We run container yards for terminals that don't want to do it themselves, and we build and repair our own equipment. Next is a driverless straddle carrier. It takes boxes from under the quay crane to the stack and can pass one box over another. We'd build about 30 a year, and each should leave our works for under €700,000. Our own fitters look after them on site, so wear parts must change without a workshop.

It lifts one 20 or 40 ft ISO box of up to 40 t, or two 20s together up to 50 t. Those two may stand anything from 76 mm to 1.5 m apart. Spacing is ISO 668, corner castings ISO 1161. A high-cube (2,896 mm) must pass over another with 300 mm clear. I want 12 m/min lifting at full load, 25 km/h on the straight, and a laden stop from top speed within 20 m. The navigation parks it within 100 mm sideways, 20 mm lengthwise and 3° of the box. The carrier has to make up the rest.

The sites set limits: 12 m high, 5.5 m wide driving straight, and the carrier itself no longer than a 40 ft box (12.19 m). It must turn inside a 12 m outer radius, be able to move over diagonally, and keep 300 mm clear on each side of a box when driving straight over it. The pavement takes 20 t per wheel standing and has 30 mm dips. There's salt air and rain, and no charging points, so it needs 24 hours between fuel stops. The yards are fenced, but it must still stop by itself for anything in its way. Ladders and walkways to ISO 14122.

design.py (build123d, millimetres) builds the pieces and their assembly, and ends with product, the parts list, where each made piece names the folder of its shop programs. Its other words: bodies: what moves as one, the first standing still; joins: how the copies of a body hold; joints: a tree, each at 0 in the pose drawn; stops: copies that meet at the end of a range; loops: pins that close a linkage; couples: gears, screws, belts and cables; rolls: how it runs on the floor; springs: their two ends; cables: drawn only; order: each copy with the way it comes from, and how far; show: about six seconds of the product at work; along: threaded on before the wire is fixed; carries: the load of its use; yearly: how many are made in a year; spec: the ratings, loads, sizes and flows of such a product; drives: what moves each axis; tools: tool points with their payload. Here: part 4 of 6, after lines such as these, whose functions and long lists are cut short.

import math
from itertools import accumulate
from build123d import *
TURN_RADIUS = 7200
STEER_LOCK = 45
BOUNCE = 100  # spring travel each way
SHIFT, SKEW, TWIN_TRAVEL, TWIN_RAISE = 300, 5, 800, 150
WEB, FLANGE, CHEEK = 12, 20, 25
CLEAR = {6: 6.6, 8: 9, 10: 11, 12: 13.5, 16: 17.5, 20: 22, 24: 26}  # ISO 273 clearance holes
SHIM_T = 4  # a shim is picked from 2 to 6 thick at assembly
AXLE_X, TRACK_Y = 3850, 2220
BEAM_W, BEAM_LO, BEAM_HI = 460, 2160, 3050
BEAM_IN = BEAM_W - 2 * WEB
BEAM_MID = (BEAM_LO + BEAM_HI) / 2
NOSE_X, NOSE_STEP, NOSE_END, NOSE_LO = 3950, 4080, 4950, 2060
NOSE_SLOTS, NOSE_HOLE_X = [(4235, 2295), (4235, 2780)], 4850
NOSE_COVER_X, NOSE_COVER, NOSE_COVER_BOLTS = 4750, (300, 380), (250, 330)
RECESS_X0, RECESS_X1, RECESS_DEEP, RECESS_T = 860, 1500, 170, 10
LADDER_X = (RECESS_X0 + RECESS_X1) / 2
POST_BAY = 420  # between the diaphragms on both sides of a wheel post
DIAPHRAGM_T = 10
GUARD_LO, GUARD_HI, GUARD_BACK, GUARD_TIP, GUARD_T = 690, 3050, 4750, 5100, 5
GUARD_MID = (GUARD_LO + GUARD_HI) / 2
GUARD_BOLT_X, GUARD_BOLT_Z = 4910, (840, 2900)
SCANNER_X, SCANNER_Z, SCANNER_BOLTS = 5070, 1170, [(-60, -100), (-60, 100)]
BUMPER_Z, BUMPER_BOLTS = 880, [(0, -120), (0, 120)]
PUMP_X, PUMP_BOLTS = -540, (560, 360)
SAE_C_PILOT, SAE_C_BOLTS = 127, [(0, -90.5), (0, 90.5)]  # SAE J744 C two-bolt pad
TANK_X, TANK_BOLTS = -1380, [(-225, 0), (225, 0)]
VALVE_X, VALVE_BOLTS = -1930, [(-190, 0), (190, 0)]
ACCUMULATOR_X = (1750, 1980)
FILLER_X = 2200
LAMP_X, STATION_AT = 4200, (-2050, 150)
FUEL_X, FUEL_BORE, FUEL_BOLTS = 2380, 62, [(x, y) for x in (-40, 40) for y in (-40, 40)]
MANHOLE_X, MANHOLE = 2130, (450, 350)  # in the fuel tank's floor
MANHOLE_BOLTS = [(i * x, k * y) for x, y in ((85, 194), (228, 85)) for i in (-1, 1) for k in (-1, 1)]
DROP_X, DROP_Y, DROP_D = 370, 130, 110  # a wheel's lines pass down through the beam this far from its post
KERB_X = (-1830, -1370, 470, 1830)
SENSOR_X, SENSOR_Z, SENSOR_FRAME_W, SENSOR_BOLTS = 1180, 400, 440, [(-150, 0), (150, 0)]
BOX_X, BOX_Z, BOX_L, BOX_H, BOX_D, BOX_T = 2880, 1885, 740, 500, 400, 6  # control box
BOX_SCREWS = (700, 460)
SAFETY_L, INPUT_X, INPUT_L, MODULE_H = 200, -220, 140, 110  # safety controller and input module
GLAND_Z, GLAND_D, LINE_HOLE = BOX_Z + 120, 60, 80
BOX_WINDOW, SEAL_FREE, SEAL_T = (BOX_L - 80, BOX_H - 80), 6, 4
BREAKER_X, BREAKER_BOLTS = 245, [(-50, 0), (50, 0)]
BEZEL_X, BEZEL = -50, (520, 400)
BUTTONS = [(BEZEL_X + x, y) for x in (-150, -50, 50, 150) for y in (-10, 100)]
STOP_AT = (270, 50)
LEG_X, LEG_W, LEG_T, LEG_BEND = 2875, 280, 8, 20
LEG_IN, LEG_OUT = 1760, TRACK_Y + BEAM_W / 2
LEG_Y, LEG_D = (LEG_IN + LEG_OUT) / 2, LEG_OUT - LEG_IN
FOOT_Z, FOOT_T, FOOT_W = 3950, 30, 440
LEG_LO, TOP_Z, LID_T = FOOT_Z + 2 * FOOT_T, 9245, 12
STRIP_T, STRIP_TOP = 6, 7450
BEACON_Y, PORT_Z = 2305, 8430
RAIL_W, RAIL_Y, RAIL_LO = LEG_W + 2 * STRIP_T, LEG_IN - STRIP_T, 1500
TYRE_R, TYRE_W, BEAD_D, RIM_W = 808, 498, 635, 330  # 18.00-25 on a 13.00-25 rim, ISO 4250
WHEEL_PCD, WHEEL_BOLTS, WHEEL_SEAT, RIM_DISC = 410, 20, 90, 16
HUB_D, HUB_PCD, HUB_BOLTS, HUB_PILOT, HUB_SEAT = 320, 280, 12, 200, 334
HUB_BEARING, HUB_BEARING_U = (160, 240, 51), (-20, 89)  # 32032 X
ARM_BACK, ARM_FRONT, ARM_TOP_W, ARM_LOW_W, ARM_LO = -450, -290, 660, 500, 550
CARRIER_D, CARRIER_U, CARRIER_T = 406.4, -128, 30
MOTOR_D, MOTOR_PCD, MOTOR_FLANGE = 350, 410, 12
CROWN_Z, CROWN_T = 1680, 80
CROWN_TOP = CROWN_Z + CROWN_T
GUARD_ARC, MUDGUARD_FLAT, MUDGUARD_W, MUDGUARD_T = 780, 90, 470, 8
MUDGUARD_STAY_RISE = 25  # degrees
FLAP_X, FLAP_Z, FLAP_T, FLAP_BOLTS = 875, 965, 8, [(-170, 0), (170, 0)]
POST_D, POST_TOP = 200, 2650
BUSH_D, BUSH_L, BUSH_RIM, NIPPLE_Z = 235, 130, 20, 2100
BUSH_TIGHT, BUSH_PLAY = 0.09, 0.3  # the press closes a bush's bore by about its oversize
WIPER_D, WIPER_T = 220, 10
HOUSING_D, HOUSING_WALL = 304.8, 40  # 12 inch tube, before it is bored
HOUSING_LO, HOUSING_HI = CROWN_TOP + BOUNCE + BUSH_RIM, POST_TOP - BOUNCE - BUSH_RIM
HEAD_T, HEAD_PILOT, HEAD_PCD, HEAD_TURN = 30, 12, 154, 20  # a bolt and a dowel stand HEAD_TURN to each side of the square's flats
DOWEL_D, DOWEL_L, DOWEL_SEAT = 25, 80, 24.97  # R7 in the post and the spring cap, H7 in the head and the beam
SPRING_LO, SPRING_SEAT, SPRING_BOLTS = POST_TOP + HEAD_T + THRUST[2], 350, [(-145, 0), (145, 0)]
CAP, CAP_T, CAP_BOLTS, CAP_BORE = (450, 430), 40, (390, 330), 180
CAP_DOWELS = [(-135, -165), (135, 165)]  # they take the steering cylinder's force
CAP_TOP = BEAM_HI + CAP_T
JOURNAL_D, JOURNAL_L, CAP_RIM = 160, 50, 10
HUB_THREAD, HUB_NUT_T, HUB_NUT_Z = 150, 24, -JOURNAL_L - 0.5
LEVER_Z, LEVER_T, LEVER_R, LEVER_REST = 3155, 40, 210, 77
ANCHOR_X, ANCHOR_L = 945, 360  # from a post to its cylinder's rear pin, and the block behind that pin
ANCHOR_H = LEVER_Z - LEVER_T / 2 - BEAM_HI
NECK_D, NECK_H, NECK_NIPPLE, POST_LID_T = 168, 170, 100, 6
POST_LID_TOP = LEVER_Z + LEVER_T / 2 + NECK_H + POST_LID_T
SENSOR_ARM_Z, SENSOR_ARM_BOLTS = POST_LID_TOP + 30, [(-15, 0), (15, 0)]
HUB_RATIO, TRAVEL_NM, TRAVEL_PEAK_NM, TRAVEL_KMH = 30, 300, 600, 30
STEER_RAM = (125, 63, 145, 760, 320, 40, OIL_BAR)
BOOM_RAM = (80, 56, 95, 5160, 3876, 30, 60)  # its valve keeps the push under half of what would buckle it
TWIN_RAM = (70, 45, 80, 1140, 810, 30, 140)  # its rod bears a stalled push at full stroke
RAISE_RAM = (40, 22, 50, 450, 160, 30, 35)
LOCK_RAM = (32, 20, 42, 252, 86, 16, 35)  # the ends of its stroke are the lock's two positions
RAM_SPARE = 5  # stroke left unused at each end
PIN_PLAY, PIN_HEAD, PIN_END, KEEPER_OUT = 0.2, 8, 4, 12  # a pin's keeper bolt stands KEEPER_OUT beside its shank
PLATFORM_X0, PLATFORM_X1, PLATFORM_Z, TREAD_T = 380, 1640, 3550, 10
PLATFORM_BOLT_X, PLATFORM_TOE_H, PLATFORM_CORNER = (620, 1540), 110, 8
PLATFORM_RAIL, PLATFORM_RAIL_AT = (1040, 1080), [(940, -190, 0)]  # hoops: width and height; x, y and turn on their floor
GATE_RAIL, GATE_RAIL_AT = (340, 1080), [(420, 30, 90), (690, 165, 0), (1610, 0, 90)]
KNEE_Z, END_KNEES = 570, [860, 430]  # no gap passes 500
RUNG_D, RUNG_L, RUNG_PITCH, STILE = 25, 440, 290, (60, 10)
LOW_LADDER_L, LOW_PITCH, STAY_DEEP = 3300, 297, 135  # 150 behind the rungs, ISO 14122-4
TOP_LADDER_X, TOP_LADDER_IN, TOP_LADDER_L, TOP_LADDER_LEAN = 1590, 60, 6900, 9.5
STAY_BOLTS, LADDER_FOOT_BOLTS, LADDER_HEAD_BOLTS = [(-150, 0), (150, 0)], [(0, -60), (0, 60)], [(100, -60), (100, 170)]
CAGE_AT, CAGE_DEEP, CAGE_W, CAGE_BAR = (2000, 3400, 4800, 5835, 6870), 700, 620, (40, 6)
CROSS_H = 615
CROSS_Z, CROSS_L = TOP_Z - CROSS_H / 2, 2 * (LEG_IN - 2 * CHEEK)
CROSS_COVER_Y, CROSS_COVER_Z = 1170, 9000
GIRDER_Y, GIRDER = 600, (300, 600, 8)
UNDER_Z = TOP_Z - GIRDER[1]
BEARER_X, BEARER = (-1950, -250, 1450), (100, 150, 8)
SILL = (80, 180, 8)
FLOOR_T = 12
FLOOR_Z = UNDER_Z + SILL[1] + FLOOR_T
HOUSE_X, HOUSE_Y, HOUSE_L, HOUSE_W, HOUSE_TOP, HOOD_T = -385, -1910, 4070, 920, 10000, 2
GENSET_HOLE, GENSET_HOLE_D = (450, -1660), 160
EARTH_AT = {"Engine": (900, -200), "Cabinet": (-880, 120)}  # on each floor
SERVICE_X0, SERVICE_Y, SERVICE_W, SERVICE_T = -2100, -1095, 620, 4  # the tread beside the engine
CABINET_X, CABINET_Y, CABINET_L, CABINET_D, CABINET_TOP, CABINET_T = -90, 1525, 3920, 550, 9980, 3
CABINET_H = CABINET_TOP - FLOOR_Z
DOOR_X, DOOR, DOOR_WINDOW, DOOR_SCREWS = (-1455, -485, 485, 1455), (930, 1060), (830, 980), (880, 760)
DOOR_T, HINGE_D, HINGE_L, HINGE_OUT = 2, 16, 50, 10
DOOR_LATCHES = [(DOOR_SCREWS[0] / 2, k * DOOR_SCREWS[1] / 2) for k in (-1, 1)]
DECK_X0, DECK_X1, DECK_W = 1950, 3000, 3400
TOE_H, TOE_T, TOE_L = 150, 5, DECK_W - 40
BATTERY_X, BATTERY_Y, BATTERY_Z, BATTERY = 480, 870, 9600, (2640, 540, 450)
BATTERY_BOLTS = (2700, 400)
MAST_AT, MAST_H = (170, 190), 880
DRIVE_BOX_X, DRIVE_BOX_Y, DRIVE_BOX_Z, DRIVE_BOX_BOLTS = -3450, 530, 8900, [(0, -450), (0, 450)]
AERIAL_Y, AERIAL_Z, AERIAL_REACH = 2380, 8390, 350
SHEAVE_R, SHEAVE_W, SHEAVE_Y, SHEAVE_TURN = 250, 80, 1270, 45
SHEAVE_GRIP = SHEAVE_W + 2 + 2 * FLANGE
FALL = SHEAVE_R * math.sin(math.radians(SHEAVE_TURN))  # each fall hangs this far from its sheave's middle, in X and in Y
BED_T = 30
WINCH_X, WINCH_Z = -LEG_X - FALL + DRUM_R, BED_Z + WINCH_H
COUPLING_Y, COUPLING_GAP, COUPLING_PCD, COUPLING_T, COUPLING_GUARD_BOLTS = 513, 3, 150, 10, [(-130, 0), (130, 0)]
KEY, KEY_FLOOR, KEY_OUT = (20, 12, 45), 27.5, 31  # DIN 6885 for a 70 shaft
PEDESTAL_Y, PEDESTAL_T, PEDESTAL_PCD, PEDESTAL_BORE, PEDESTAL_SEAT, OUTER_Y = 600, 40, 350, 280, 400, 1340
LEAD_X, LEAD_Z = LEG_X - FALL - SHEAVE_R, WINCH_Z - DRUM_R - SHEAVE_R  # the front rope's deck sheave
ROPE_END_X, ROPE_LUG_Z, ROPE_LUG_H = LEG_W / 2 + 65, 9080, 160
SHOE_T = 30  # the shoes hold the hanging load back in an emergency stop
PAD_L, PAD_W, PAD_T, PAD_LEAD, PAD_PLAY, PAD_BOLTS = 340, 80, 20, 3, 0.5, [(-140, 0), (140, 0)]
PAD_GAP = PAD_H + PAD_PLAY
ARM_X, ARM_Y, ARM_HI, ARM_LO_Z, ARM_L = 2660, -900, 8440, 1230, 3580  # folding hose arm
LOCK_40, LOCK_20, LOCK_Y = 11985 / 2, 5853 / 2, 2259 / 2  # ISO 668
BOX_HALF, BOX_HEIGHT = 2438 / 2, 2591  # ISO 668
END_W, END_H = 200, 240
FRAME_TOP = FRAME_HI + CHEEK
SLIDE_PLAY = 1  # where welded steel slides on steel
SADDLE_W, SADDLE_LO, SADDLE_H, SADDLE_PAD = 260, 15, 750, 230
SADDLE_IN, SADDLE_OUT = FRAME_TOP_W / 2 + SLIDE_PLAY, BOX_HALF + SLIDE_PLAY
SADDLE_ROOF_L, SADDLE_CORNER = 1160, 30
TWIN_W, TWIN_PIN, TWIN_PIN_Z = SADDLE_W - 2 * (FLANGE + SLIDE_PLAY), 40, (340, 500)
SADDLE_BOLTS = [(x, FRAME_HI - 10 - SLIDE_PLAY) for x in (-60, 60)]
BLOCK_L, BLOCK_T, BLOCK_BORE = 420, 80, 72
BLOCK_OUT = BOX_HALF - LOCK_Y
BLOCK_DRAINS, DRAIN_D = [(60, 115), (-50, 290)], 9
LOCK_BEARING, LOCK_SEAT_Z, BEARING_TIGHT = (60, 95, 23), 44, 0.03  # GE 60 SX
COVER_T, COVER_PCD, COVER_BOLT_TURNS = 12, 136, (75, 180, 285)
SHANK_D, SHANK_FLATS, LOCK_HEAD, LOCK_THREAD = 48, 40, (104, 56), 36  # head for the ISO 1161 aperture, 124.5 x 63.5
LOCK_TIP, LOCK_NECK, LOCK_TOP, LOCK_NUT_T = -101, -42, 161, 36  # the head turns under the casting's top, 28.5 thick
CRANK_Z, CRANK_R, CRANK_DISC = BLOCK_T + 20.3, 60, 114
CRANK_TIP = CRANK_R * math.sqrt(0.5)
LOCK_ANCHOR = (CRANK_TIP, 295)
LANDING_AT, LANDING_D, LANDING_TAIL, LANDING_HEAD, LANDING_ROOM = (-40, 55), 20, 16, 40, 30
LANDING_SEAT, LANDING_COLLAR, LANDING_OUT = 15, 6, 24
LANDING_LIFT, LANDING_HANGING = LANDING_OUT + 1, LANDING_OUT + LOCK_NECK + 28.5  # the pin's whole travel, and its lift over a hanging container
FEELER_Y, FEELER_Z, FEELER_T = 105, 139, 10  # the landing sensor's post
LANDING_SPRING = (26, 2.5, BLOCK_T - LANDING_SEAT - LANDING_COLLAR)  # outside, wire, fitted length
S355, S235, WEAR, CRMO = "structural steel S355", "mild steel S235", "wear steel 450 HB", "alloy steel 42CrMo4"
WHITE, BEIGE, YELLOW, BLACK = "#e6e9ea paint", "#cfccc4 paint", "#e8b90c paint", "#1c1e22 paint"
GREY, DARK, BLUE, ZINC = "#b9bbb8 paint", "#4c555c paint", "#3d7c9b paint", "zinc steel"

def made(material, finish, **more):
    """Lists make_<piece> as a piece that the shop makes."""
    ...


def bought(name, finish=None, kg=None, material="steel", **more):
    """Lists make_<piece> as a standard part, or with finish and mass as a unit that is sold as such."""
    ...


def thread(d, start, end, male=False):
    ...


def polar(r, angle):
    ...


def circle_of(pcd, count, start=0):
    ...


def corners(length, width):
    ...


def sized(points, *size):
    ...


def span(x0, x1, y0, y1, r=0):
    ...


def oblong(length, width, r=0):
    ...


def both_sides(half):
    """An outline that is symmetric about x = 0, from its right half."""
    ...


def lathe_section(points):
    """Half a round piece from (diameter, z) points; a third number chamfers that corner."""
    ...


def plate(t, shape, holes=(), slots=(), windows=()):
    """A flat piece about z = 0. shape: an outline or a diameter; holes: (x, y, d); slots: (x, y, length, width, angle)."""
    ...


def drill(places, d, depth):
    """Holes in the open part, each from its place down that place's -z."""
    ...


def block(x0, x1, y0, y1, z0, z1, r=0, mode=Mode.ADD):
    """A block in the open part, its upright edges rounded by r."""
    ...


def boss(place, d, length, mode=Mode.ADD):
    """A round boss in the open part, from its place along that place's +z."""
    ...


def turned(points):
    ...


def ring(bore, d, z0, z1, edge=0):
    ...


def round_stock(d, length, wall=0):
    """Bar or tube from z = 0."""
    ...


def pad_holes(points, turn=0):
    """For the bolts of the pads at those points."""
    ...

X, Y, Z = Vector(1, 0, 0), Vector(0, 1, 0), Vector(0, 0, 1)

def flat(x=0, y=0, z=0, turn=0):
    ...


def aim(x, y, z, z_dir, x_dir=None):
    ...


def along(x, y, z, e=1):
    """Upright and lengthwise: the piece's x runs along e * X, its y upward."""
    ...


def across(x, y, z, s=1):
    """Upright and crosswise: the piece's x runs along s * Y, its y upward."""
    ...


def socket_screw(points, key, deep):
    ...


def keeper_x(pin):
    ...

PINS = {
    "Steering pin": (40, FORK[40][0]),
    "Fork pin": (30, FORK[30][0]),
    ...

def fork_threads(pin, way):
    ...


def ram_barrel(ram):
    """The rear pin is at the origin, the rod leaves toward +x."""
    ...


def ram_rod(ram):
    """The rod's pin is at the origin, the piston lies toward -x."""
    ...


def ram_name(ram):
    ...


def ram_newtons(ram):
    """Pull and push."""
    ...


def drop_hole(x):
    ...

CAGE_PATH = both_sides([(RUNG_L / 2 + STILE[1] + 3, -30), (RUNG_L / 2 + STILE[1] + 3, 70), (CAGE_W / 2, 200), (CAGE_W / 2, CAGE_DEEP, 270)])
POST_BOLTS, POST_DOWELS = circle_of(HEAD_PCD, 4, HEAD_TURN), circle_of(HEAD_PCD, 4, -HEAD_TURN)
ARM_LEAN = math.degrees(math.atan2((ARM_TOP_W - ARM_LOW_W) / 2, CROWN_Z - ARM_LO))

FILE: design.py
# ---------------------------------------------------------------- twin-lift saddles
@made(S355, YELLOW)
def make_saddle_plate():
    half = [(470, 960, 400), (SADDLE_OUT, SADDLE_H), (SADDLE_OUT, SADDLE_LO), (BOX_HALF - BLOCK_L, SADDLE_LO), (570, 270, 40), (SADDLE_IN + 3, 290), (SADDLE_IN + 3, FRAME_TOP + PAD_GAP, SADDLE_CORNER)]
    holes = [(s * LOCK_Y, z + up, d) for s in (-1, 1) for z in TWIN_PIN_Z for up, d in ((0, TWIN_PIN), (keeper_x(TWIN_PIN), 8))]
    return plate(FLANGE, both_sides(half), holes)


@made(S355, YELLOW)
def make_saddle_roof():
    """The flange of both plates; it runs on past the corners of their openings."""
    return plate(FLANGE, oblong(SADDLE_W - 2 * FLANGE, SADDLE_ROOF_L), pad_holes([(0, -SADDLE_PAD), (0, SADDLE_PAD)], 90))


@made(S355, YELLOW)
def make_saddle_guide():
    """Runs along the edge of the frame's top; two bolts reach under that edge."""
    return plate(FLANGE, span(FLANGE - SADDLE_W / 2, SADDLE_W / 2 - FLANGE, 620, FRAME_TOP + PAD_GAP), sized(SADDLE_BOLTS, 20))


@made(S355, YELLOW)
def make_saddle_end():
    return plate(WEB, span(-SADDLE_W / 2, SADDLE_W / 2, SADDLE_LO, SADDLE_H), slots=[(0, 340, 420, 150, 90)])


@made(S355, YELLOW)
def make_saddle_wall():
    """Ties both plates together behind a cylinder's lug; a socket reaches the guide's bolts through its holes"""
    return plate(WEB, span(FLANGE - SADDLE_W / 2, SADDLE_W / 2 - FLANGE, 300, FRAME_TOP + PAD_GAP), sized(SADDLE_BOLTS, 50))


@made(S355, YELLOW)
def make_saddle_bridge():
    return plate(FLANGE, oblong(SADDLE_W - 2 * FLANGE, 60))


@made(S355, YELLOW)
def make_twin_cheek():
    """Its slot runs on two pins, and hangs on the upper one when the lock is down"""
    low, high = TWIN_PIN_Z[0] - TWIN_RAISE - RAM_SPARE, TWIN_PIN_Z[1]
    shape = [(-BLOCK_OUT, BLOCK_T), (190, BLOCK_T), (80, high + 70, 30), (-BLOCK_OUT, high + 70, 30)]
    return plate(FLANGE, shape, slots=[(0, (low + high) / 2, high - low + TWIN_PIN, TWIN_PIN + SLIDE_PLAY, 90)])


@bought(ram_name(RAISE_RAM), BLACK, 4, threads=fork_threads(30, 1))
def make_raise_barrel():
    return ram_barrel(RAISE_RAM)


@bought(ram_name(RAISE_RAM), "chrome", 2.5, threads=fork_threads(30, -1))
def make_raise_rod():
    return ram_rod(RAISE_RAM)


@bought(ram_name(BOOM_RAM), BLACK, 88, threads=fork_threads(30, 1))
def make_boom_barrel():
    return ram_barrel(BOOM_RAM)


@bought(ram_name(BOOM_RAM), "chrome", 80, threads=fork_threads(30, -1))
def make_boom_rod():
    return ram_rod(BOOM_RAM)


@bought(ram_name(TWIN_RAM), BLACK, 14, threads=fork_threads(30, 1))
def make_twin_barrel():
    return ram_barrel(TWIN_RAM)


@bought(ram_name(TWIN_RAM), "chrome", 14, threads=fork_threads(30, -1))
def make_twin_rod():
    return ram_rod(TWIN_RAM)


# ---------------------------------------------------------------- twistlocks: the origin is on the landing face, +y points inboard
COVER_BOLTS = [polar(COVER_PCD / 2, turn) for turn in COVER_BOLT_TURNS]


def corner_block(width):
    with BuildPart() as corner:
        block(-width / 2, width / 2, -BLOCK_OUT, BLOCK_L - BLOCK_OUT, 0, BLOCK_T)
        drill([flat(z=BLOCK_T)], BLOCK_BORE, BLOCK_T)
        drill([flat(z=BLOCK_T)], LOCK_BEARING[1], BLOCK_T - LOCK_SEAT_Z)
        pin = [flat(*LANDING_AT, BLOCK_T)]
        drill(pin, LANDING_D, BLOCK_T)
        drill(pin, LANDING_ROOM, BLOCK_T - LANDING_SEAT)
        drill([flat(x, y, BLOCK_T) for x, y in (LOCK_ANCHOR, *COVER_BOLTS)], 12, 22)
        drill([flat(x, y, BLOCK_T) for x, y in BLOCK_DRAINS], DRAIN_D, BLOCK_T)
    return corner.part


@made(S355, YELLOW)
def make_end_block():
    return corner_block(END_W - 2 * WEB)


@made(S355, YELLOW)
def make_twin_block():
    return corner_block(TWIN_W)


@bought("angular contact spherical plain bearing GE 60 SX, {} x {} x {}".format(*LOCK_BEARING), "ground steel", 0.7)
def make_lock_bearing():
    """The lock swings on it, 7 mm each way in the corner casting."""
    return ring(LOCK_BEARING[0], LOCK_BEARING[1] + BEARING_TIGHT, 0, LOCK_BEARING[2], 1.5)


@made(CRMO, "blackened steel")
def make_lock_bush():
    """The greased guide sleeve. Its collar lies on the spherical bearing, the crank on its top, and its nose stands in the corner casting."""
    d, seat, nose, top = LOCK_BEARING[0], LOCK_SEAT_Z + LOCK_BEARING[2], LOCK_NECK + 0.5, CRANK_Z - 0.3
    shank = [(d - 0.5, nose, 2), (d - 0.5, LOCK_SEAT_Z - 1), (d + BEARING_TIGHT, LOCK_SEAT_Z), (d + BEARING_TIGHT, seat)]
    return turned([(SHANK_D, nose), *shank, (84, seat), (84, seat + 10, 1), (68, seat + 10), (68, top, 1), (SHANK_D, top, 1)])


@made(S355, ZINC)
def make_lock_cover():
    """Keeps the sleeve down, and seats the landing pin's spring"""
    return plate(COVER_T, span(-86, 60, -86, 92, 15), [(0, 0, 74), (*LANDING_AT, LANDING_TAIL + 0.5), *sized(COVER_BOLTS, CLEAR[12])])


@made(CRMO, "blackened steel", threads=[thread(LOCK_THREAD, (0, 0, CRANK_Z + FLANGE), (0, 0, LOCK_TOP), True)])
def make_twistlock():
    """Turned and milled from bar at this number a year."""
    shank, seat = SHANK_D - BUSH_PLAY, CRANK_Z + FLANGE
    with BuildPart() as lock:
        neck = [(shank, LOCK_NECK), (shank, seat - 5), (33, seat - 5), (33, seat), (LOCK_THREAD, seat), (LOCK_THREAD, LOCK_TOP, 1.5), (0, LOCK_TOP)]
        revolve(lathe_section([(0, LOCK_TIP), (36, LOCK_TIP), (LOCK_HEAD[0], LOCK_TIP + 40), (LOCK_HEAD[0], LOCK_NECK), *neck]), Axis.Z)
        for s in (-1, 1):
            block(-60, 60, *sorted((s * LOCK_HEAD[1] / 2, s * 60)), LOCK_TIP, LOCK_NECK, mode=Mode.SUBTRACT)
            block(-30, 30, *sorted((s * SHANK_FLATS / 2, s * 30)), CRANK_Z, seat, mode=Mode.SUBTRACT)
    return lock.part


@made(S355, ZINC)
def make_lock_crank():
    """The landing pin's head stands in one of its two notches, locked or open, and bars it until the spreader has landed."""
    x, y = LANDING_AT
    with BuildPart() as crank:
        with BuildSketch() as seat:
            Circle(SHANK_D / 2 + 0.1)
            Rectangle(SHANK_D + 2, SHANK_FLATS + 0.2, mode=Mode.INTERSECT)
        with BuildSketch() as arm:
            Circle(CRANK_DISC / 2)
            with Locations((x, y), (y, -x)):
                Circle(LANDING_HEAD / 2 + 4, mode=Mode.SUBTRACT)
            with Locations((CRANK_TIP / 2, -CRANK_TIP / 2)):
                SlotCenterToCenter(CRANK_R, 36, rotation=-45)
        extrude(arm.sketch, amount=FLANGE)
        extrude(seat.sketch, amount=FLANGE, mode=Mode.SUBTRACT)
        drill([flat(CRANK_TIP, -CRANK_TIP, FLANGE)], 12, FLANGE)
    return crank.part


@bought("all-metal lock nut DIN 980 V M36 x 2, class 10", ZINC, 0.45, threads=[thread(LOCK_THREAD, (0, 0, 0), (0, 0, LOCK_NUT_T))])
def make_lock_nut():
    with BuildPart() as nut:
        with BuildSketch():
            RegularPolygon(27.5, 6, major_radius=False)
            Circle(LOCK_THREAD / 2, mode=Mode.SUBTRACT)
        extrude(amount=LOCK_NUT_T)
    return nut.part


@bought(ram_name(LOCK_RAM), BLACK, 1.5)
def make_lock_barrel():
    """Its long rear eye stands on the corner block."""
    bore, rod, tube, closed, stroke, pin, _ = LOCK_RAM
    with BuildPart() as barrel:
        boss(flat(z=-50), 2 * pin, 59.5)
        block(0, 22, -10, 10, -9.5, 9.5)
        boss(aim(20, 0, 0, X), tube, closed - 52)
        drill([flat(z=10)], pin, 60)
        drill([aim(closed - 32, 0, 0, X)], rod + 0.1, 50)
        drill([aim(closed - 82, 0, 0, X)], bore, stroke + 26)
    return barrel.part


@bought(ram_name(LOCK_RAM), "chrome", 0.7)
def make_lock_rod():
    bore, rod, tube, closed, stroke, pin, _ = LOCK_RAM
    with BuildPart() as piece:
        boss(flat(z=-9.7), 2 * pin, 19.4)
        block(-30, 0, -10, 10, -8, 8)
        boss(aim(-29, 0, 0, -X), rod - 0.1, stroke + 53)
        boss(aim(-stroke - 82, 0, 0, -X), bore - 0.1, 26)
        drill([flat(z=10)], pin, 20)
    return piece.part


def shoulder_screw(length):
    """The shoulder seats on z = 0."""
    return socket_screw([(0, -18), (12, -18), (12, 0), (15.95, 0), (15.95, length), (24, length), (24, length + 11, 1), (0, length + 11)], 8, 6)


@bought("shoulder screw 16 x 20, M12, ISO 7379, 12.9", "blackened steel", 0.085, threads=[thread(12, (0, 0, 0), (0, 0, -18), True)])
def make_crank_screw():
    return shoulder_screw(20)


@bought("shoulder screw 16 x 60, M12, ISO 7379, 12.9", "blackened steel", 0.145, threads=[thread(12, (0, 0, 0), (0, 0, -18), True)])
def make_anchor_screw():
    return shoulder_screw(60)


@made(CRMO, ZINC)
def make_landing_pin():
    """Only a container that the spreader stands on lifts its head clear of the crank"""
    d, collar, shoulder = LANDING_D - 0.1, LANDING_SEAT + LANDING_COLLAR, BLOCK_T - LANDING_LIFT
    with BuildPart() as pin:
        tail = [(d, collar), (d, shoulder), (LANDING_TAIL, shoulder), (LANDING_TAIL, CRANK_Z, 0.5), (0, CRANK_Z)]
        revolve(lathe_section([(0, -LANDING_OUT), (d, -LANDING_OUT, 1), (d, LANDING_SEAT), (28, LANDING_SEAT), (28, collar), *tail]), Axis.Z)
        drill([flat(z=CRANK_Z)], 8, 13)
    return pin.part


@made(S355, ZINC)
def make_landing_head():
    """Bars the crank, and stands before the sensor once it is clear of it"""
    return ring(CLEAR[8], LANDING_HEAD, 0, FLANGE)


@made(S355, YELLOW)
def make_sensor_post():
    return plate(FEELER_T, both_sides([(20, BLOCK_T), (20, FEELER_Z + 20, 8)]), [(0, FEELER_Z, 18)])


@made("spring steel", "blackened steel")
def make_landing_spring():
    d, wire, fitted = LANDING_SPRING
    return round_stock(d, fitted, wire)


@bought("flush inductive sensor M18 x 1, range 5 mm, 24 V 20 mA", "stainless steel", 0.08, threads=[thread(18, (0, 0, 0), (0, 0, -30), True)])
def make_landing_sensor():
    """It looks at the side of the landing pin's head across 2 mm."""
    reach = FEELER_Y + FEELER_T / 2 - LANDING_AT[1] - LANDING_HEAD / 2 - 2
    with BuildPart() as sensor:
        with BuildSketch():
            RegularPolygon(12, 6, major_radius=False)
        extrude(amount=6)
        boss(flat(z=-reach), 18, reach)
        boss(flat(), 12, 20)
    return sensor.part


# ================================================================ where each copy goes, in the order of assembly
PLACES, BARRELS, BODIES, JOINS, GROUPS = {}, {}, {"frame": []}, [], []
JOINTS, LOOPS, COUPLES, STOPS, SPRINGS, DRIVES, CABLES, TYRES = [], [], [], [], [], [], [], []
SIDES, ENDS = {1: "left", -1: "right"}, {1: "front", 0: "middle", -1: "rear"}
BOTH = (-1, 1)


def numbers(vector):
    return [round(v, 6) for v in Vector(vector)]


class Stage:
    """A sub-assembly with coordinates of its own. It notes each copy's place, body, joins and way in."""

    def __init__(self, name, at=Location(), body="frame"):
        self.name, self.at, self.body, self.steps = name, at, body, []

    def point(self, *p):
        return numbers((self.at * Pos(*p)).position)

    def way(self, v):
        return numbers((self.at * Pos(v)).position - self.at.position)

    def add(self, piece, place=Location(), body=None, **joins):
        PLACES.setdefault(piece, []).append(self.at * place)
        copy = f"{piece}-{len(PLACES[piece])}"
        BODIES.setdefault(body or self.body, []).append(copy)
        for how, others in joins.items():
            JOINS.extend([copy, other, how] for other in ([others] if isinstance(others, str) else others))
        return copy

    def step(self, names, way):
        """way: the move that takes them out again, or a list of such moves."""
        if isinstance(way, list):
            self.steps.append({"put": names, "path": [self.way(move) for move in way]})
        else:
            self.steps.append({"put": names, "from": self.way(way.normalized()), "travel": round(way.length)})

    def put(self, piece, place=Location(), way=Z * 300, body=None, **joins):
        copy = self.add(piece, place, body, **joins)
        self.step([copy], way)
        return copy

    def push(self, piece, places, travel=150, body=None, **joins):
        """Copies that all come in along their own z: bolts, pins, bushes, pads."""
        names = [self.add(piece, place, body, **joins) for place in places]
        self.step(names, Plane(places[0]).z_dir * travel)
        return names

    def bolt(self, size, face, pattern, body=None, way=None):
        names = [self.add(f"Bolt {size}", face * Pos(x, y), body) for x, y in pattern]
        self.step(names, way or Plane(face).z_dir * (int(size.split("x")[1]) + 20))

    def mount(self, piece, place, size, pattern, foot, way=None):
        """A unit that is set on its place and bolted down through feet of that thickness."""
        copy = self.put(piece, place, way or Plane(place).z_dir * 300)
        self.bolt(size, place * Pos(Z * foot), pattern, way=way if isinstance(way, list) else None)
        return copy

    def pin(self, piece, middle, body=None, turn=0, way=None):
        """A pin through a fork; its keeper bolt lies turn degrees from the place's x."""
        d, grip = PINS[piece]
        head = middle * flat(z=grip / 2, turn=turn)
        way = way or Plane(head).z_dir * (grip + 30)
        pin = self.put(piece, head, way, body)
        self.put("Bolt M8x20", head * flat(keeper_x(d), 0, PIN_HEAD), way, body)
        return pin

    def pads(self, seats, t, way=None):
        """Pads that all face one way, each on its shim and bolted from behind a plate of that thickness."""
        facing = Plane(seats[0]).z_dir
        for piece, z in (("Pad shim", SHIM_T / 2), ("Slide pad", SHIM_T)):
            self.step([self.add(piece, seat * Pos(Z * z)) for seat in seats], way or facing * 40)
        length = {WEB: 30, FLANGE: 40, CHEEK: 45, SHOE_T: 50}[t]
        self.push(f"Bolt M8x{length}", [seat * aim(x, y, -t, -Z) for seat in seats for x, y in PAD_BOLTS], length + 10)

    def take(self, stage, way):
        GROUPS.append({"group": stage.name, "steps": stage.steps})
        self.step(["@" + stage.name], way)

    def joint(self, name, kind, on, at, axis, travel=None, moves=None, **more):
        JOINTS.append({"name": name, "type": kind, "on": on, "moves": moves or name, "at": self.point(*at), "axis": self.way(axis), **({"range": list(travel)} if travel else {}), **more})


def drive(joint, by, rated, peak, speed):
    DRIVES.append({"joint": joint, "by": by, "rated": round(rated), "peak": round(peak), "speed": round(speed), "brake": True})


def lay_ram(stage, kind, name, on, moves, rear, front, pin_axis, way):
    """A cylinder between two pins, its barrel on one body and its rod on another. Gives its two copies and their places."""
    places = [aim(*p, pin_axis, Vector(front) - Vector(rear)) for p in (rear, front)]
    names = [stage.add(f"{kind} {part}", place, body) for part, place, body in zip(("barrel", "rod"), places, (on, moves))]
    stage.step(names, way)
    BARRELS[name] = on, stage.at * places[0]
    return names, places


def swinging_ram(stage, kind, name, on, moves, rear, front, pin_axis, way):
    """It works a lever, and swings on its rear pin as it does."""
    barrel, rod = f"{name} barrel", f"{name} rod"
    stage.joint(barrel, "hinge", on, rear, pin_axis)
    stage.joint(rod, "slide", barrel, front, (Vector(front) - Vector(rear)).normalized())
    LOOPS.append({"between": [rod, moves], "at": stage.point(*front), "axis": stage.way(pin_axis)})
    return lay_ram(stage, kind, name, barrel, rod, rear, front, pin_axis, way)


def straight_ram(stage, kind, name, on, moves, *fitting):
    names, places = lay_ram(stage, kind, name, on, moves, *fitting)
    stage.pin("Fork pin", places[0], on)
    stage.pin("Fork pin", places[1], moves, 180)
    return names


def fence(stage, piece, size, places, floor, base, knee=None, heights=()):
    """Rail hoops welded into a floor, with knee rails between their posts. Gives the hoops."""
    hoops = []
    for x, y, turn in places:
        place = floor * flat(x, y, 0, turn)
        rail = Stage(f"{piece} {len(PLACES.get(piece, [])) + 1}".lower(), stage.at * place)
        posts = rail.put(piece, weld=base)
        for z in heights:
            rail.put(knee, aim(-size[0] / 2, 0, z, X), Z * -(z + 100), weld=posts)
        stage.take(rail, Z * 300)
        hoops.append(posts)
    return hoops


def sealed_door(kind, opening, screws, fittings):
    """A door that stands off its opening on spacers, which set the squeeze of its seal. fittings: what is welded to its face."""
    door = Stage(f"{kind} door {len(PLACES.get(f'{kind} door', [])) + 1}".lower(), opening)
    leaf = door.put(f"{kind} door", flat(z=SEAL_T + DOOR_T / 2))
    door.step([door.add("Door spacer", flat(x, y, SEAL_T), weld=leaf) for x, y in screws], Z * -50)
    door.step([door.add(piece, place, weld=leaf) for piece, place in fittings], Z * 50)
    door.put(f"{kind} seal", flat(z=SEAL_T), Z * -50, glue=leaf)
    return door


# ---------------------------------------------------------------- wheel units
def steer_angle(e, s):
    return round(math.degrees(math.atan2(e * AXLE_X, TURN_RADIUS - s * TRACK_Y)))


def leverage(angle):
    """The steering cylinder's arm in metres, with the lever at that angle to the beam."""
    x, y = polar(LEVER_R, angle)
    return ANCHOR_X * y / math.hypot(ANCHOR_X - x, y) / 1000


def yoke_place(e, s):
    """Its +y points outboard."""
    return flat(e * AXLE_X, s * TRACK_Y, 0, steer_angle(e, s) + 90 * (1 - s))


def wheel_unit(e, s):
    name = f"{ENDS[e]} {SIDES[s]}"
    yoke, wheel, rotor = f"{name} yoke", f"{name} wheel", f"{name} rotor"
    unit, axle = Stage(f"{name} wheel unit", yoke_place(e, s), yoke), along(0, 0, TYRE_R, -1)
    u = lambda at: axle * Pos(Z * at)
    inboard = lambda at: u(at) * Rot(0, 180, 0)
    crown = unit.put("Yoke crown", flat(z=CROWN_Z + CROWN_T / 2))
    front = unit.put("Yoke front", u(ARM_FRONT - FLANGE / 2), Z * -300, weld=crown)
    edges = [unit.put("Yoke edge", Pos(k * (ARM_TOP_W / 2 - 25), 0, CROWN_Z) * Rot(0, k * ARM_LEAN, 0) * across(0, 0, 0), Y * -300, weld=front) for k in BOTH]
    tube = unit.put("Carrier tube", u(ARM_BACK + FLANGE), Y * 400, weld=front)
    back = unit.put("Yoke back", u(ARM_BACK + FLANGE / 2), Y * -300, weld=[crown, tube, *edges])
    unit.put("Carrier face", u(CARRIER_U), Y * 300, weld=tube)
    post = unit.put("Wheel post", flat(z=CROWN_Z), weld=crown)
    unit.put("Dust sleeve", flat(z=CROWN_TOP), weld=crown)
    flaps = [-e * s] if e else BOTH
    guard = unit.put("End mudguard" if e else "Middle mudguard", along(0, 0, 0, flaps[0]), Y * 600, weld=crown)
    out, up = polar(1, MUDGUARD_STAY_RISE)
    for k in flaps:
        spoke = Vector(k * out, 0, up)
        unit.put("Mudguard stay", aim(k * MUDGUARD_FLAT, 0, CROWN_Z - MUDGUARD_T - GUARD_ARC, spoke.cross(Y), spoke), Y * -300, weld=[back, guard])
    unit.push("Post dowel", [flat(x, y, POST_TOP) for x, y in POST_DOWELS], press=post)
    kind = "Drive" if e else "Idler"
    hub = [unit.add(f"{kind} {part}", axle, body) for part, body in (("spindle", yoke), ("hub", wheel), ("seal", wheel), ("brake", yoke))]
    hub += [unit.add(f"{kind} bearing", u(at), wheel) for at in HUB_BEARING_U] + [unit.add("Sun shaft", axle, rotor) for _ in range(abs(e))]
    unit.step(hub, Y * 400)
    unit.bolt("M24x60", inboard(CARRIER_U), circle_of(HUB_PCD, HUB_BOLTS))
    unit.joint(wheel, "hinge", yoke, (0, 0, TYRE_R), Y * s)
    if e:
        motor = [unit.add("Travel stator", axle), unit.add("Travel rotor", axle, rotor), unit.add("Travel resolver", axle)]  # the rotor slides onto the sun shaft's greased spline
        unit.step(motor, Y * -400)
        unit.joint(rotor, "hinge", yoke, (0, -300, TYRE_R), Y * s)
        COUPLES.append({"follows": rotor, "drive": wheel, "ratio": -HUB_RATIO, "between": [hub[-1], hub[1]], "unit": True})
        drive(wheel, motor[:2], TRAVEL_NM * HUB_RATIO * 0.96, TRAVEL_PEAK_NM * HUB_RATIO * 0.96, math.degrees(TRAVEL_KMH / 3.6 * 1000 / TYRE_R))
    else:
        unit.put("Carrier cover", u(ARM_BACK - MOTOR_FLANGE / 2), Y * -100)
    unit.bolt("M16x30", inboard(ARM_BACK - MOTOR_FLANGE), circle_of(MOTOR_PCD, 4, 45))
    tyre = [unit.add("Tyre", axle, wheel), unit.add("Rim", axle, wheel)]
    unit.step(tyre, Y * 600)
    unit.bolt("M24x50", u(WHEEL_SEAT + RIM_DISC), circle_of(WHEEL_PCD, WHEEL_BOLTS), wheel)
    if not e:
        TYRES.append([wheel, tyre[0]])
    for k in flaps:
        unit.push("Mud flap", [across(k * (FLAP_X + FLAP_T / 2), 0, FLAP_Z, k)])
        unit.mount("Flap strip", across(k * (FLAP_X + FLAP_T + 2), 0, FLAP_Z, k), "M8x20", FLAP_BOLTS, 2)
    return unit, crown


def hang_wheel(side, e, s, bushes):
    """Raises a wheel unit into its housing, and adds its spring and steering."""
    name = f"{ENDS[e]} {SIDES[s]}"
    yoke, lever, x, y = f"{name} yoke", f"{name} steering", e * AXLE_X, s * TRACK_Y
    toward = -e or 1  # where the cylinder lies
    turn = -s * (LEVER_REST if toward > 0 else 180 - LEVER_REST) + steer_angle(e, s)
    side.joint(lever, "hinge", "frame", (x, y, BEAM_HI), Z, [k * STEER_LOCK - steer_angle(e, s) for k in BOTH])
    unit, crown = wheel_unit(e, s)
    side.take(unit, Z * -1100)
    top = Stage(f"{name} post head", yoke_place(e, s), yoke)
    head = top.put("Post head", flat(z=POST_TOP))
    top.put("Steering shaft", flat(z=POST_TOP + 2), weld=head)
    bearing = top.put("Thrust bearing", flat(z=POST_TOP + HEAD_T), Z * 700, press=head)
    side.take(top, Z * 700)
    side.push("Post screw", [yoke_place(e, s) * flat(dx, dy, POST_TOP + HEAD_T + HEAD_PILOT) for dx, dy in POST_BOLTS], body=yoke)
    cover, steer = Stage(f"{name} cap", flat(x, y)), Stage(f"{name} lever", flat(x, y), lever)
    seat = CAP_TOP + CAP_RIM
    hub = steer.put("Lever hub", flat(0, 0, seat, steer_angle(e, s)))
    arm = steer.put("Steering lever", aim(0, 0, LEVER_Z, Z * s * toward, Vector(*polar(1, turn))), weld=hub)
    collar = flat(0, 0, LEVER_Z + LEVER_T / 2, 90 * toward)
    neck = steer.put("Post neck", collar, weld=arm)
    lid = steer.put("Post lid", flat(z=POST_LID_TOP - POST_LID_T / 2), weld=neck)
    steer.put("Eye bush", flat(*polar(LEVER_R, turn), LEVER_Z), Z * 60, press=arm)
    steer.push("Grease nipple", [collar * aim(0, NECK_D / 2, NECK_NIPPLE, Y)])
    cap = cover.put("Spring cap", aim(0, 0, BEAM_HI + CAP_T / 2, Z * s))
    cover.push("Post dowel", [flat(dx, s * dy, CAP_TOP - DOWEL_L / 2) for dx, dy in CAP_DOWELS], press=cap)
    cover.put("Cap bush", flat(z=CAP_TOP), press=cap)
    cover.take(steer, Z * 200)
    cover.put("Hub nut", flat(z=seat + HUB_NUT_Z), Z * -100, lever)
    spring = cover.put("Rubber spring", flat(z=SPRING_LO), Z * -100)
    cover.bolt("M16x60", flat(z=CAP_TOP), SPRING_BOLTS)
    cover.joint(f"{name} suspension", "slide", lever, (0, 0, BEAM_HI), Z, (-BOUNCE, BOUNCE), yoke, holds_by=[spring, bearing])
    cover.put("Sensor arm", across(0, 0, BEAM_HI, s), Y * 300 * s)
    cover.bolt("M8x20", along(0, s * (CAP[1] / 2 + WEB), BEAM_HI + CAP_T / 2, -s), SENSOR_ARM_BOLTS)
    cover.put("Encoder magnet", flat(z=POST_LID_TOP), [Z * 5, X * 200], lever, glue=lid)
    cover.put("Steering encoder", flat(z=SENSOR_ARM_Z))
    side.take(cover, Z * 600)
    side.bolt("M20x60", flat(x, y, CAP_TOP), corners(*CAP_BOLTS))
    dx, dy = polar(LEVER_R, turn)
    anchor, tip = Vector(x + toward * ANCHOR_X, y, LEVER_Z), Vector(x + dx, y + dy, LEVER_Z)
    swing = round(math.degrees(135 / (anchor - tip).length), 1) * s * toward  # its rear fork is swung onto the lug last
    back = (anchor - tip).normalized().rotate(Axis.Z, swing)
    ram, pins = swinging_ram(side, "Steering", lever, "frame", lever, anchor, tip, Z, [back * 127, Z * 100, X * 140 * toward, *([Z * 300, back * -1300] if e else []), Z * 1200])
    side.steps[-1]["turn"] = {"at": numbers(tip), "axis": [0, 0, 1], "angle": swing}
    side.pin("Steering pin", pins[0], f"{lever} barrel", way=[Z * 250, X * -650 * toward, Z * 1200])
    side.pin("Steering pin", pins[1], f"{lever} rod", 180, [Z * 110, Y * -600 * s])
    pull, _ = ram_newtons(STEER_RAM)
    drive(lever, ram, pull * leverage(LEVER_REST - STEER_LOCK), pull * leverage(LEVER_REST), 15)
    STOPS.extend({"joint": f"{name} suspension", "at": at, "between": pair} for at, pair in ((BOUNCE, [crown, bushes[0]]), (-BOUNCE, [head, bushes[1]])))

# ---------------------------------------------------------------- side frames
def side_beam(s):
    """The weldment with its control box; gives it and its three post housings."""
    beam, y = Stage(f"{SIDES[s]} side frame"), s * TRACK_Y
    level = lambda z: aim(0, y, z, Z * s)  # a flange lies with its +y outboard
    out, web_y, housings, soles, eyes = Y * 600 * s, s * (BEAM_W - WEB) / 2, {}, {}, {}
    inner = {-1: beam.put("Inner rear web", along(0, y - web_y, 0))}
    inner[1] = beam.put("Inner front web", along(0, y - web_y, 0), out, weld=inner[-1])
    floor = {-1: beam.put("Bottom rear flange", level(BEAM_LO + FLANGE / 2), out, weld=inner[-1])}
    floor[1] = beam.put("Bottom front flange", level(BEAM_LO + FLANGE / 2), out, weld=[inner[1], floor[-1]])
    walls, nose_walls = {-1: [], 1: []}, {-1: [], 1: []}
    for e in ENDS:
        half = e or -1
        bay = {k: beam.put("Diaphragm", across(e * AXLE_X + k * (POST_BAY + DIAPHRAGM_T) / 2, y, BEAM_MID), out, weld=[floor[half]] + [inner[half]] * (k != e)) for k in BOTH}
        shelf = beam.put("Housing shelf", flat(e * AXLE_X, y, HOUSING_HI - 160), out, weld=bay.values())
        housings[e] = beam.put("Post housing", flat(e * AXLE_X, y, HOUSING_LO, 90 * (1 - s)), Z * -600, weld=[shelf, floor[half]])
        for k, wall in bay.items():
            (nose_walls if k == e else walls)[half].append(wall)
    for half, x in ((-1, -LEG_X), (1, RECESS_X1 + 60), (1, LEG_X)):
        walls[half].append(beam.put("Diaphragm", across(x, y, BEAM_MID), out, weld=[floor[half], inner[half]]))
    roof = {-1: beam.put("Top rear flange", level(BEAM_HI - FLANGE / 2), out, weld=[inner[-1], *walls[-1], *nose_walls[-1]])}
    roof[1] = beam.put("Top front flange", level(BEAM_HI - FLANGE / 2), out, weld=[inner[1], roof[-1], *walls[1], *nose_walls[1]])
    recess = beam.put("Ladder recess", flat(LADDER_X, y + s * (BEAM_W / 2 - RECESS_DEEP), BEAM_MID, 90 * (1 - s)), out, weld=[floor[1], roof[1]])
    outer = {e: beam.put(f"Outer {ENDS[e]} web", along(0, y + web_y, 0), out, weld=[floor[e], roof[e], recess, *walls[e]]) for e in BOTH}  # seal-welded from inside the fuel tank, and slot-welded to the other diaphragms; the filled slots are left out
    for e in ENDS:
        toward, x = -e or 1, e * AXLE_X + (-e or 1) * ANCHOR_X
        stool = beam.put("Anchor block", aim(x + toward * 70, y, BEAM_HI + ANCHOR_H / 2, X * toward), weld=roof[e or 1])
        eyes[x] = beam.put("Anchor lug", flat(x, y, LEVER_Z, 90 * (1 + toward)), weld=stool)
    for e in BOTH:
        nose = [beam.put("Nose side", along(0, y + k * web_y, 0, e), out * k, weld=[web[e], roof[e], *nose_walls[e]]) for k, web in zip(BOTH, (inner, outer))]
        soles[e] = beam.put("Nose floor", flat(0, y, NOSE_LO + WEB / 2, 90 * (1 - e)), Z * -300, weld=nose)
        beam.put("Guard post", flat(0, y, (GUARD_LO + NOSE_LO) / 2, 90 * (1 - e)), Z * -300, weld=[soles[e], *nose])
        for k in BOTH:
            beam.put("Foot arch", Pos(e * LEG_X + k * 185, y, FOOT_Z - 10) * Rot(0, -22 * k, 0) * across(0, 0, 0), X * 300 * k, weld=[inner[e], outer[e]])
        foot = beam.put("Foot plate", flat(e * LEG_X, y, FOOT_Z + FOOT_T / 2, 90 * (1 - s)), weld=[inner[e], outer[e]])
        beam.put("Lower rail", flat(e * LEG_X, s * RAIL_Y, (FOOT_Z + RAIL_LO) / 2, 90 * (1 - s)), -out, weld=[inner[e], foot])
    for x in KERB_X:
        beam.put("Cable kerb", along(x, y + web_y, BEAM_HI), weld=outer[1 if x > LADDER_X else -1])
    for k in BOTH:
        beam.put("Platform bracket", along(0, y + k * (BEAM_IN - FLANGE) / 2, BEAM_HI), weld=roof[-1])
        beam.put("Platform post", flat(PLATFORM_BOLT_X[1], y + k * (BEAM_IN - FLANGE) / 2, BEAM_HI), weld=roof[1])
    lattice = beam.put("Sensor frame", along(s * SENSOR_X, y, SENSOR_Z), Z * -300, weld=floor[s])
    for k in BOTH:
        beam.put("Sensor frame edge", flat(s * SENSOR_X + k * (SENSOR_FRAME_W + STILE[1]) / 2, y, SENSOR_Z, 90), Z * -300, weld=[lattice, floor[s]])
    box = Stage(f"{SIDES[s]} control box", flat(BOX_X, y, BOX_Z, 90 * (1 - s)))
    wrapper = box.put("Box wrapper", across(0, 0, 0))
    cheeks = [box.put("Box side", across(k * (BOX_L - BOX_T) / 2, 0, 0), X * 100 * k, weld=[wrapper, floor[1]]) for k in BOTH]
    box.put("Box front", along(0, (BOX_D + BOX_T) / 2, 0), Y * 100, weld=[wrapper, *cheeks])
    beam.take(box, Z * -300)
    for e in ENDS:
        x = drop_hole(e * AXLE_X)[0]
        for z, way, flange in ((BEAM_HI - FLANGE / 2, Z, roof), (BEAM_LO + FLANGE / 2, -Z, floor)):
            beam.push("Beam grommet", [aim(x, y + s * DROP_Y, z, way)], 40, snap=flange[e or -1])
    for e, sole in soles.items():
        beam.push("Web grommet", [aim(e * NOSE_HOLE_X, y, NOSE_LO + WEB / 2, -Z)], 40, snap=sole)
    for x, eye in eyes.items():
        beam.put("Eye bush", flat(x, y, LEVER_Z), Z * 60, press=eye)
    beam.mount("Tank cover", aim(MANHOLE_X, y, BEAM_LO, -Z), "M10x20", MANHOLE_BOLTS, 10)
    wire_box(beam, s, cheeks)
    return beam, housings


def wire_box(side, s, walls):
    face, skin = lambda depth: along(BOX_X, s * (TRACK_Y + depth), BOX_Z, -s), SEAL_T + DOOR_T
    for module, x in (("Breaker block", BREAKER_X), ("Safety controller", 0), ("Input module", INPUT_X)):
        side.push(module, [face(3 - BOX_D / 2) * Pos(-x, 0)], 500)
        side.bolt("M6x16", along(BOX_X + s * x, s * (TRACK_Y - BOX_D / 2), BOX_Z, s), BREAKER_BOLTS)
    for k, wall in zip(BOTH, walls):
        side.push("Box grommet", [across(BOX_X + s * k * (BOX_L - BOX_T) / 2, s * TRACK_Y, GLAND_Z, s * k)], 40, snap=wall)
    door = sealed_door("Box", face(BOX_D / 2 + BOX_T), corners(*BOX_SCREWS), [("Box bezel", flat(BEZEL_X, 0, skin + BOX_T / 2))])
    door.push("Service button", [flat(x, y, skin) for x, y in BUTTONS])
    door.push("Stop button", [flat(*STOP_AT, skin)])
    door.push("Button nut", [aim(x, y, SEAL_T, -Z) for x, y in [*BUTTONS, STOP_AT]])
    side.take(door, Y * 300 * s)
    side.bolt("M6x12", door.at * flat(z=skin), corners(*BOX_SCREWS))


def corner_guard(e, s):
    guard = Stage(f"{ENDS[e]} {SIDES[s]} guard", flat(0, s * TRACK_Y, 0, 90 * (1 - e)))
    shell = guard.put("Guard shell", flat(z=GUARD_MID))
    for z in (GUARD_LO + 8, SCANNER_Z, GUARD_HI):
        guard.put("Guard shelf", flat(z=z - 4), X * -300, weld=shell)
    guard.put("Scanner visor", flat(GUARD_TIP, 0, SCANNER_Z + 225), X * 100, weld=shell)
    guard.mount("Laser scanner", flat(SCANNER_X, 0, SCANNER_Z), "M8x20", SCANNER_BOLTS, 12, X * -400)
    guard.put("Bumper", across(GUARD_TIP, 0, BUMPER_Z), X * 100)
    guard.bolt("M12x25", across(GUARD_TIP - GUARD_T, 0, BUMPER_Z, -1), BUMPER_BOLTS)
    return guard


def ladder(stage, stiles, heights, place):
    for z, pair in zip(heights, stiles):
        stage.put("Rung", place * aim(-RUNG_L / 2, 0, z, X), Plane(place).y_dir * 100, weld=pair)


def platform(s):
    """With its rails and the lower ladder."""
    deck, y, top = Stage(f"{SIDES[s]} platform"), s * TRACK_Y, PLATFORM_Z + TREAD_T
    wall = y + s * (BEAM_W / 2 - RECESS_DEEP + RECESS_T)
    floor = deck.put("Platform", aim(0, y, PLATFORM_Z + TREAD_T / 2, Z * s))
    deck.put(f"{SIDES[s].capitalize()} toe board", aim(0, y, PLATFORM_Z + PLATFORM_TOE_H / 2, Z * s), weld=floor)
    foot = flat(LADDER_X, wall + s * (STAY_DEEP + STILE[0] / 2), top - LOW_LADDER_L, 90 * (1 - s))
    stiles = [deck.put("Low stile", foot * flat(k * (RUNG_L + STILE[1]) / 2, 0, 0, 90), Y * 200 * s, weld=floor) for k in BOTH]
    heights = [LOW_LADDER_L - LOW_PITCH * k for k in range(11, 0, -1)]
    ladder(deck, [stiles] * len(heights), heights, foot)
    deck.put("Ladder stay", flat(LADDER_X, wall, BEAM_MID, 90 * (1 - s)), Y * -100 * s, weld=stiles)
    handed = lambda places: [(x, s * out, turn) for x, out, turn in places]
    fence(deck, "Platform rail", PLATFORM_RAIL, handed(PLATFORM_RAIL_AT), flat(0, y, top), floor, "Platform knee rail", [KNEE_Z])
    fence(deck, "Gate rail", GATE_RAIL, handed(GATE_RAIL_AT if s > 0 else GATE_RAIL_AT[:2]), flat(0, y, top), floor, "Gate knee rail", [KNEE_Z])
    return deck, wall


def side_frame(s):
    side, housings = side_beam(s)
    y = s * TRACK_Y
    for e in ENDS:
        seats = aim(e * AXLE_X, y, HOUSING_LO, -Z), flat(e * AXLE_X, y, HOUSING_HI)
        bushes = [side.push("Post bush", [seat], 800, press=housings[e])[0] for seat in seats]
        side.push("Post wiper", [seats[0] * Pos(Z * (BUSH_RIM - WIPER_T - 1))], press=bushes[0])
        hang_wheel(side, e, s, bushes)
    side.push("Grease nipple", [aim(e * AXLE_X, y + s * HOUSING_D / 2, NIPPLE_Z, Y * s) for e in ENDS])
    pump = Stage(f"{SIDES[s]} pump set", flat(PUMP_X, y, BEAM_HI))
    pump.put("Pump motor")
    pump.put("Oil pump", way=Z * -200)
    pump.bolt("M16x30", aim(0, 0, -14, -Z), SAE_C_BOLTS)
    side.take(pump, Z * 900)
    side.bolt("M20x45", flat(PUMP_X, y, BEAM_HI + 25), corners(*PUMP_BOLTS))
    side.mount("Oil tank", flat(TANK_X, y, BEAM_HI), "M12x25", TANK_BOLTS, 12)
    side.mount("Valve bank", flat(VALVE_X, y, BEAM_HI), "M12x25", VALVE_BOLTS, 12)
    side.push("Accumulator", [flat(x, y, BEAM_HI) for x in ACCUMULATOR_X])
    for unit, x in (("Fuel filler", FILLER_X), ("Fuel pump", FUEL_X)):
        side.mount(unit, flat(x, y, BEAM_HI), "M8x20", FUEL_BOLTS, 10, Z * 900)
    side.push("Amber beacon", [flat(e * LAMP_X, y, BEAM_HI) for e in BOTH])
    side.push("Stop station", [aim(STATION_AT[0], y + s * STATION_AT[1], BEAM_LO, -Z, X * -s)])
    side.mount("Magnet sensor", along(s * SENSOR_X, y + s * WEB / 2, SENSOR_Z, -s), "M12x25", SENSOR_BOLTS, 12)
    for e in BOTH:
        side.take(corner_guard(e, s), X * 300 * e)
        side.mount("Nose cover", flat(e * NOSE_COVER_X, y, BEAM_HI + BOX_T / 2), "M8x16", corners(*NOSE_COVER_BOLTS), BOX_T / 2)
        for k in BOTH:
            side.bolt("M10x16", along(e * GUARD_BOLT_X, y + k * (BEAM_W / 2 + GUARD_T), 0, -k), [(0, z) for z in GUARD_BOLT_Z])
    deck, wall = platform(s)
    side.take(deck, Y * 600 * s)
    for k in BOTH:  # they come in over the toe board, under the rails
        side.bolt("M10x20", flat(0, y, PLATFORM_Z + TREAD_T), [(x, k * (BEAM_IN - FLANGE) / 2) for x in PLATFORM_BOLT_X], way=[Z * (PLATFORM_TOE_H + 30), Y * 300 * k])
    side.bolt("M10x20", along(LADDER_X, wall + s * STILE[1], BEAM_MID, -s), STAY_BOLTS)
    return side


def leg(e, s):
    """Its +y points outboard."""
    post = Stage(f"{ENDS[e]} {SIDES[s]} leg", flat(e * LEG_X, 0, 0, 90 * (1 - s)))
    halves = [post.put("Leg half", flat(0, LEG_Y, LEG_LO))]
    knee = post.put("Leg diaphragm", flat(0, LEG_Y, TOP_Z - CROSS_H + FLANGE / 2), X * -300, weld=halves)
    halves.append(post.put("Leg half", flat(0, LEG_Y, LEG_LO, 180), X * -300, weld=[halves[0], knee]))  # welded to the diaphragm through the port under it
    post.put("Leg flange", flat(0, TRACK_Y, LEG_LO - FOOT_T / 2), Z * -300, weld=halves)
    post.put("Leg lid", flat(0, LEG_Y, TOP_Z - LID_T / 2), weld=halves)
    post.put("Guide strip", flat(0, RAIL_Y, (LEG_LO + STRIP_TOP) / 2), Y * -300, weld=halves)
    post.put("Leg head plate", along(0, LEG_IN - CHEEK / 2, CROSS_Z), Y * -300, weld=halves)
    if (e, s) == (-1, 1):
        post.put("Aerial bracket", along(-LEG_W / 2, AERIAL_Y, AERIAL_Z, -1), X * -300, weld=halves[1])
        post.push("Boom aerial", [aim(-LEG_W / 2 - AERIAL_REACH, AERIAL_Y, AERIAL_Z, -X)])
    post.push("Red beacon", [flat(0, BEACON_Y, TOP_Z)])
    return post


LADDER_HEAD = flat(LEG_X, -LEG_Y, TOP_Z + 4, 180)


def caged_ladder():
    cage = Stage("caged ladder", flat(TOP_LADDER_X, TOP_LADDER_IN - TRACK_Y, PLATFORM_Z + TREAD_T))
    foot = cage.put("Ladder foot", flat(z=WEB / 2))
    cage.put("Ladder toe plate", flat(0, (BEAM_W + TOE_T) / 2 - TOP_LADDER_IN, WEB), weld=foot)
    lean = Pos(0, 0, 5.5) * Rot(0, TOP_LADDER_LEAN, 0) * Rot(0, 0, 90)  # its +y points into the cage
    stile = lambda k, z: lean * flat(k * (RUNG_L + STILE[1]) / 2, 0, z, 90)
    lower = [cage.put("Top stile", stile(k, 0), Y * 100 * k, weld=foot) for k in BOTH]
    upper = [cage.put("Top stile", stile(k, TOP_LADDER_L / 2), Y * 100 * k, weld=under) for k, under in zip(BOTH, lower)]
    beside = lambda z: lower if z < TOP_LADDER_L / 2 else upper
    heights = [RUNG_PITCH * k for k in range(1, 20)]
    ladder(cage, map(beside, heights), heights, lean)
    cage.put("Ladder head", cage.at.inverse() * LADDER_HEAD, X * 300, weld=upper)
    hoops = [cage.put("Cage hoop", lean * flat(z=z), Plane(lean).y_dir * 200, weld=beside(z)) for z in CAGE_AT]
    radius = CAGE_PATH[3][2] + 3
    for angle in (0, 30, 60, 90, 120, 150, 180):
        x, y = polar(radius + CAGE_BAR[1], angle)
        place = lean * flat(x + (CAGE_W / 2 - radius) * ((angle < 90) - (angle > 90)), y + CAGE_DEEP - radius, CAGE_AT[0] - 25, angle - 90)
        cage.put("Cage bar", place, Plane(place).y_dir * 100, weld=hoops)
    return cage


# ---------------------------------------------------------------- top frame
def sheave(stage, name, on, place, keeper):
    stage.put("Rope sheave", place, Z * 500, name)
    stage.pin("Sheave pin", place, turn=keeper)
    stage.joint(name, "hinge", on, place.position, Plane(place).z_dir)


EARTH_STUDS = flat(HOUSE_X, HOUSE_Y, FLOOR_Z) * flat(*EARTH_AT["Engine"], 0, 90), flat(CABINET_X, CABINET_Y, FLOOR_Z) * flat(*EARTH_AT["Cabinet"], 0, -90)
DOORWAYS = [along(CABINET_X + x, CABINET_Y + CABINET_D / 2, FLOOR_Z + CABINET_H / 2, -1) for x in DOOR_X]
HINGES = [aim(-(DOOR[0] + HINGE_D) / 2 - 1, y, HINGE_OUT, Y) for _, y in DOOR_LATCHES]


def top_weldment():
    top, webs, roofs = Stage("top frame"), {}, []
    girders = [top.put("Girder", across(0, -GIRDER_Y, TOP_Z - GIRDER[1] / 2))]
    tie = top.put("Girder tie", along(MAST_AT[0], 0, TOP_Z - 45 - BEARER[1] / 2), Y * 300, weld=girders)
    girders.append(top.put("Girder", across(0, GIRDER_Y, TOP_Z - GIRDER[1] / 2), Y * 300, weld=tie))
    for e in BOTH:
        cross = Stage(f"{ENDS[e]} cross beam", flat(e * LEG_X, 0, CROSS_Z))
        webs[e, 1] = cross.put("Cross web", across((LEG_W - WEB) / 2, 0, 0), weld=girders * (e < 0))
        flanges = [cross.put("Cross flange", flat(z=k * (CROSS_H - FLANGE) / 2), X * -300, weld=webs[e, 1]) for k in BOTH]
        for s in BOTH:
            cross.put("Cross diaphragm", along(0, s * (SHEAVE_Y + FALL), 0), X * -300, weld=[webs[e, 1], *flanges])
        webs[e, -1] = cross.put("Cross web", across((WEB - LEG_W) / 2, 0, 0), X * -300, weld=flanges + girders * (e > 0))
        for s in BOTH:
            cross.put("Cross end", along(0, s * (CROSS_L + CHEEK) / 2, 0), Y * 300 * s, weld=[webs[e, -1], webs[e, 1], *flanges])
            cross.put("Rope lug", along(ROPE_END_X, s * (SHEAVE_Y + FALL), ROPE_LUG_Z - CROSS_Z), X * 400, weld=webs[e, 1])
            if e > 0:
                cross.push("Cross cover", [across((LEG_W + BOX_T) / 2, s * CROSS_COVER_Y, CROSS_COVER_Z - CROSS_Z)], weld=webs[e, 1])
        roofs.append(flanges[1])
        top.take(cross, X * 300 * e)
    for s in BOTH:
        for k in BOTH:
            top.put("Lead cheek", along(LEAD_X, s * (SHEAVE_Y - FALL) + k * (SHEAVE_GRIP - FLANGE) / 2, LEAD_Z, -1), X * -300, weld=webs[1, -1])
        for _, y in DRIVE_BOX_BOLTS:
            top.put("Inverter bracket", along(0, s * DRIVE_BOX_Y + y, 0), X * -300, weld=webs[-1, -1])
    top.put("Arm hanger", along(ARM_X, ARM_Y, ARM_HI), X * -300, weld=webs[1, -1])
    top.put("Aerial mast", flat(*MAST_AT, TOP_Z - 45), weld=tie)
    bed = top.put("Winch bed", flat(WINCH_X, 0, TOP_Z + BED_T / 2), weld=[roofs[0], *girders])
    for k in BOTH:
        top.put("Inner pedestal", along(WINCH_X, k * (PEDESTAL_Y + PEDESTAL_T / 2), WINCH_Z, -k), weld=bed)
        top.put("Battery stand", across(BATTERY_X + k * BATTERY_BOLTS[0] / 2, 0, 0), weld=girders[1])
    bearers = [top.put("Bearer", along(x, 0, UNDER_Z - BEARER[1] / 2, -1), Z * -300, weld=girders) for x in BEARER_X]
    top.put("Service tread", across((SERVICE_X0 + DECK_X0) / 2, SERVICE_Y, UNDER_Z), Z * 800, weld=bearers)
    floors = {}
    for kind, x, y, wide in (("Engine", HOUSE_X, HOUSE_Y, HOUSE_W), ("Cabinet", CABINET_X, CABINET_Y, CABINET_D)):
        sills = [top.put(f"{kind} sill", across(x, y + k * (wide - SILL[0]) / 2, UNDER_Z + SILL[1] / 2, k), weld=bearers) for k in BOTH]
        floors[kind] = top.put(f"{kind} floor", flat(x, y, FLOOR_Z - FLOOR_T / 2), weld=sills)
    shell = top.put("Cabinet shell", across(CABINET_X, CABINET_Y, FLOOR_Z), weld=floors["Cabinet"])
    for k in BOTH:
        top.put("Cabinet end", across(CABINET_X + k * (CABINET_L - CABINET_T) / 2, CABINET_Y, FLOOR_Z), Y * 700, weld=[shell, floors["Cabinet"]])
    front = top.put("Cabinet front", along(CABINET_X, CABINET_Y + (CABINET_D - BOX_T) / 2, FLOOR_Z + CABINET_H / 2), Y * 300, weld=[shell, floors["Cabinet"]])
    top.step([top.add("Hinge foot", opening * hinge, weld=front) for opening in DOORWAYS for hinge in HINGES], Y * 100)
    top.push("Floor grommet", [flat(*GENSET_HOLE, FLOOR_Z - FLOOR_T / 2)], snap=floors["Engine"])
    for stud in EARTH_STUDS:
        top.mount("Earth lug", stud, "M8x16", [(0, 0)], 4, Z * 100)
    return top


def fit_coupling(stage, place, shaft):
    """A key and a coupling half, whose flange lies at that place, on the end of a shaft."""
    stage.push("Coupling key", [place * aim(-KEY_FLOOR, 0, KEY_OUT, -X, Z)], 30, "hoist rotor")
    stage.put("Coupling half", place, Plane(place).z_dir * -100, "hoist rotor", press=shaft)


def coupling_place(s, facing):
    return aim(WINCH_X, s * COUPLING_Y, WINCH_Z, Y * facing, -X)
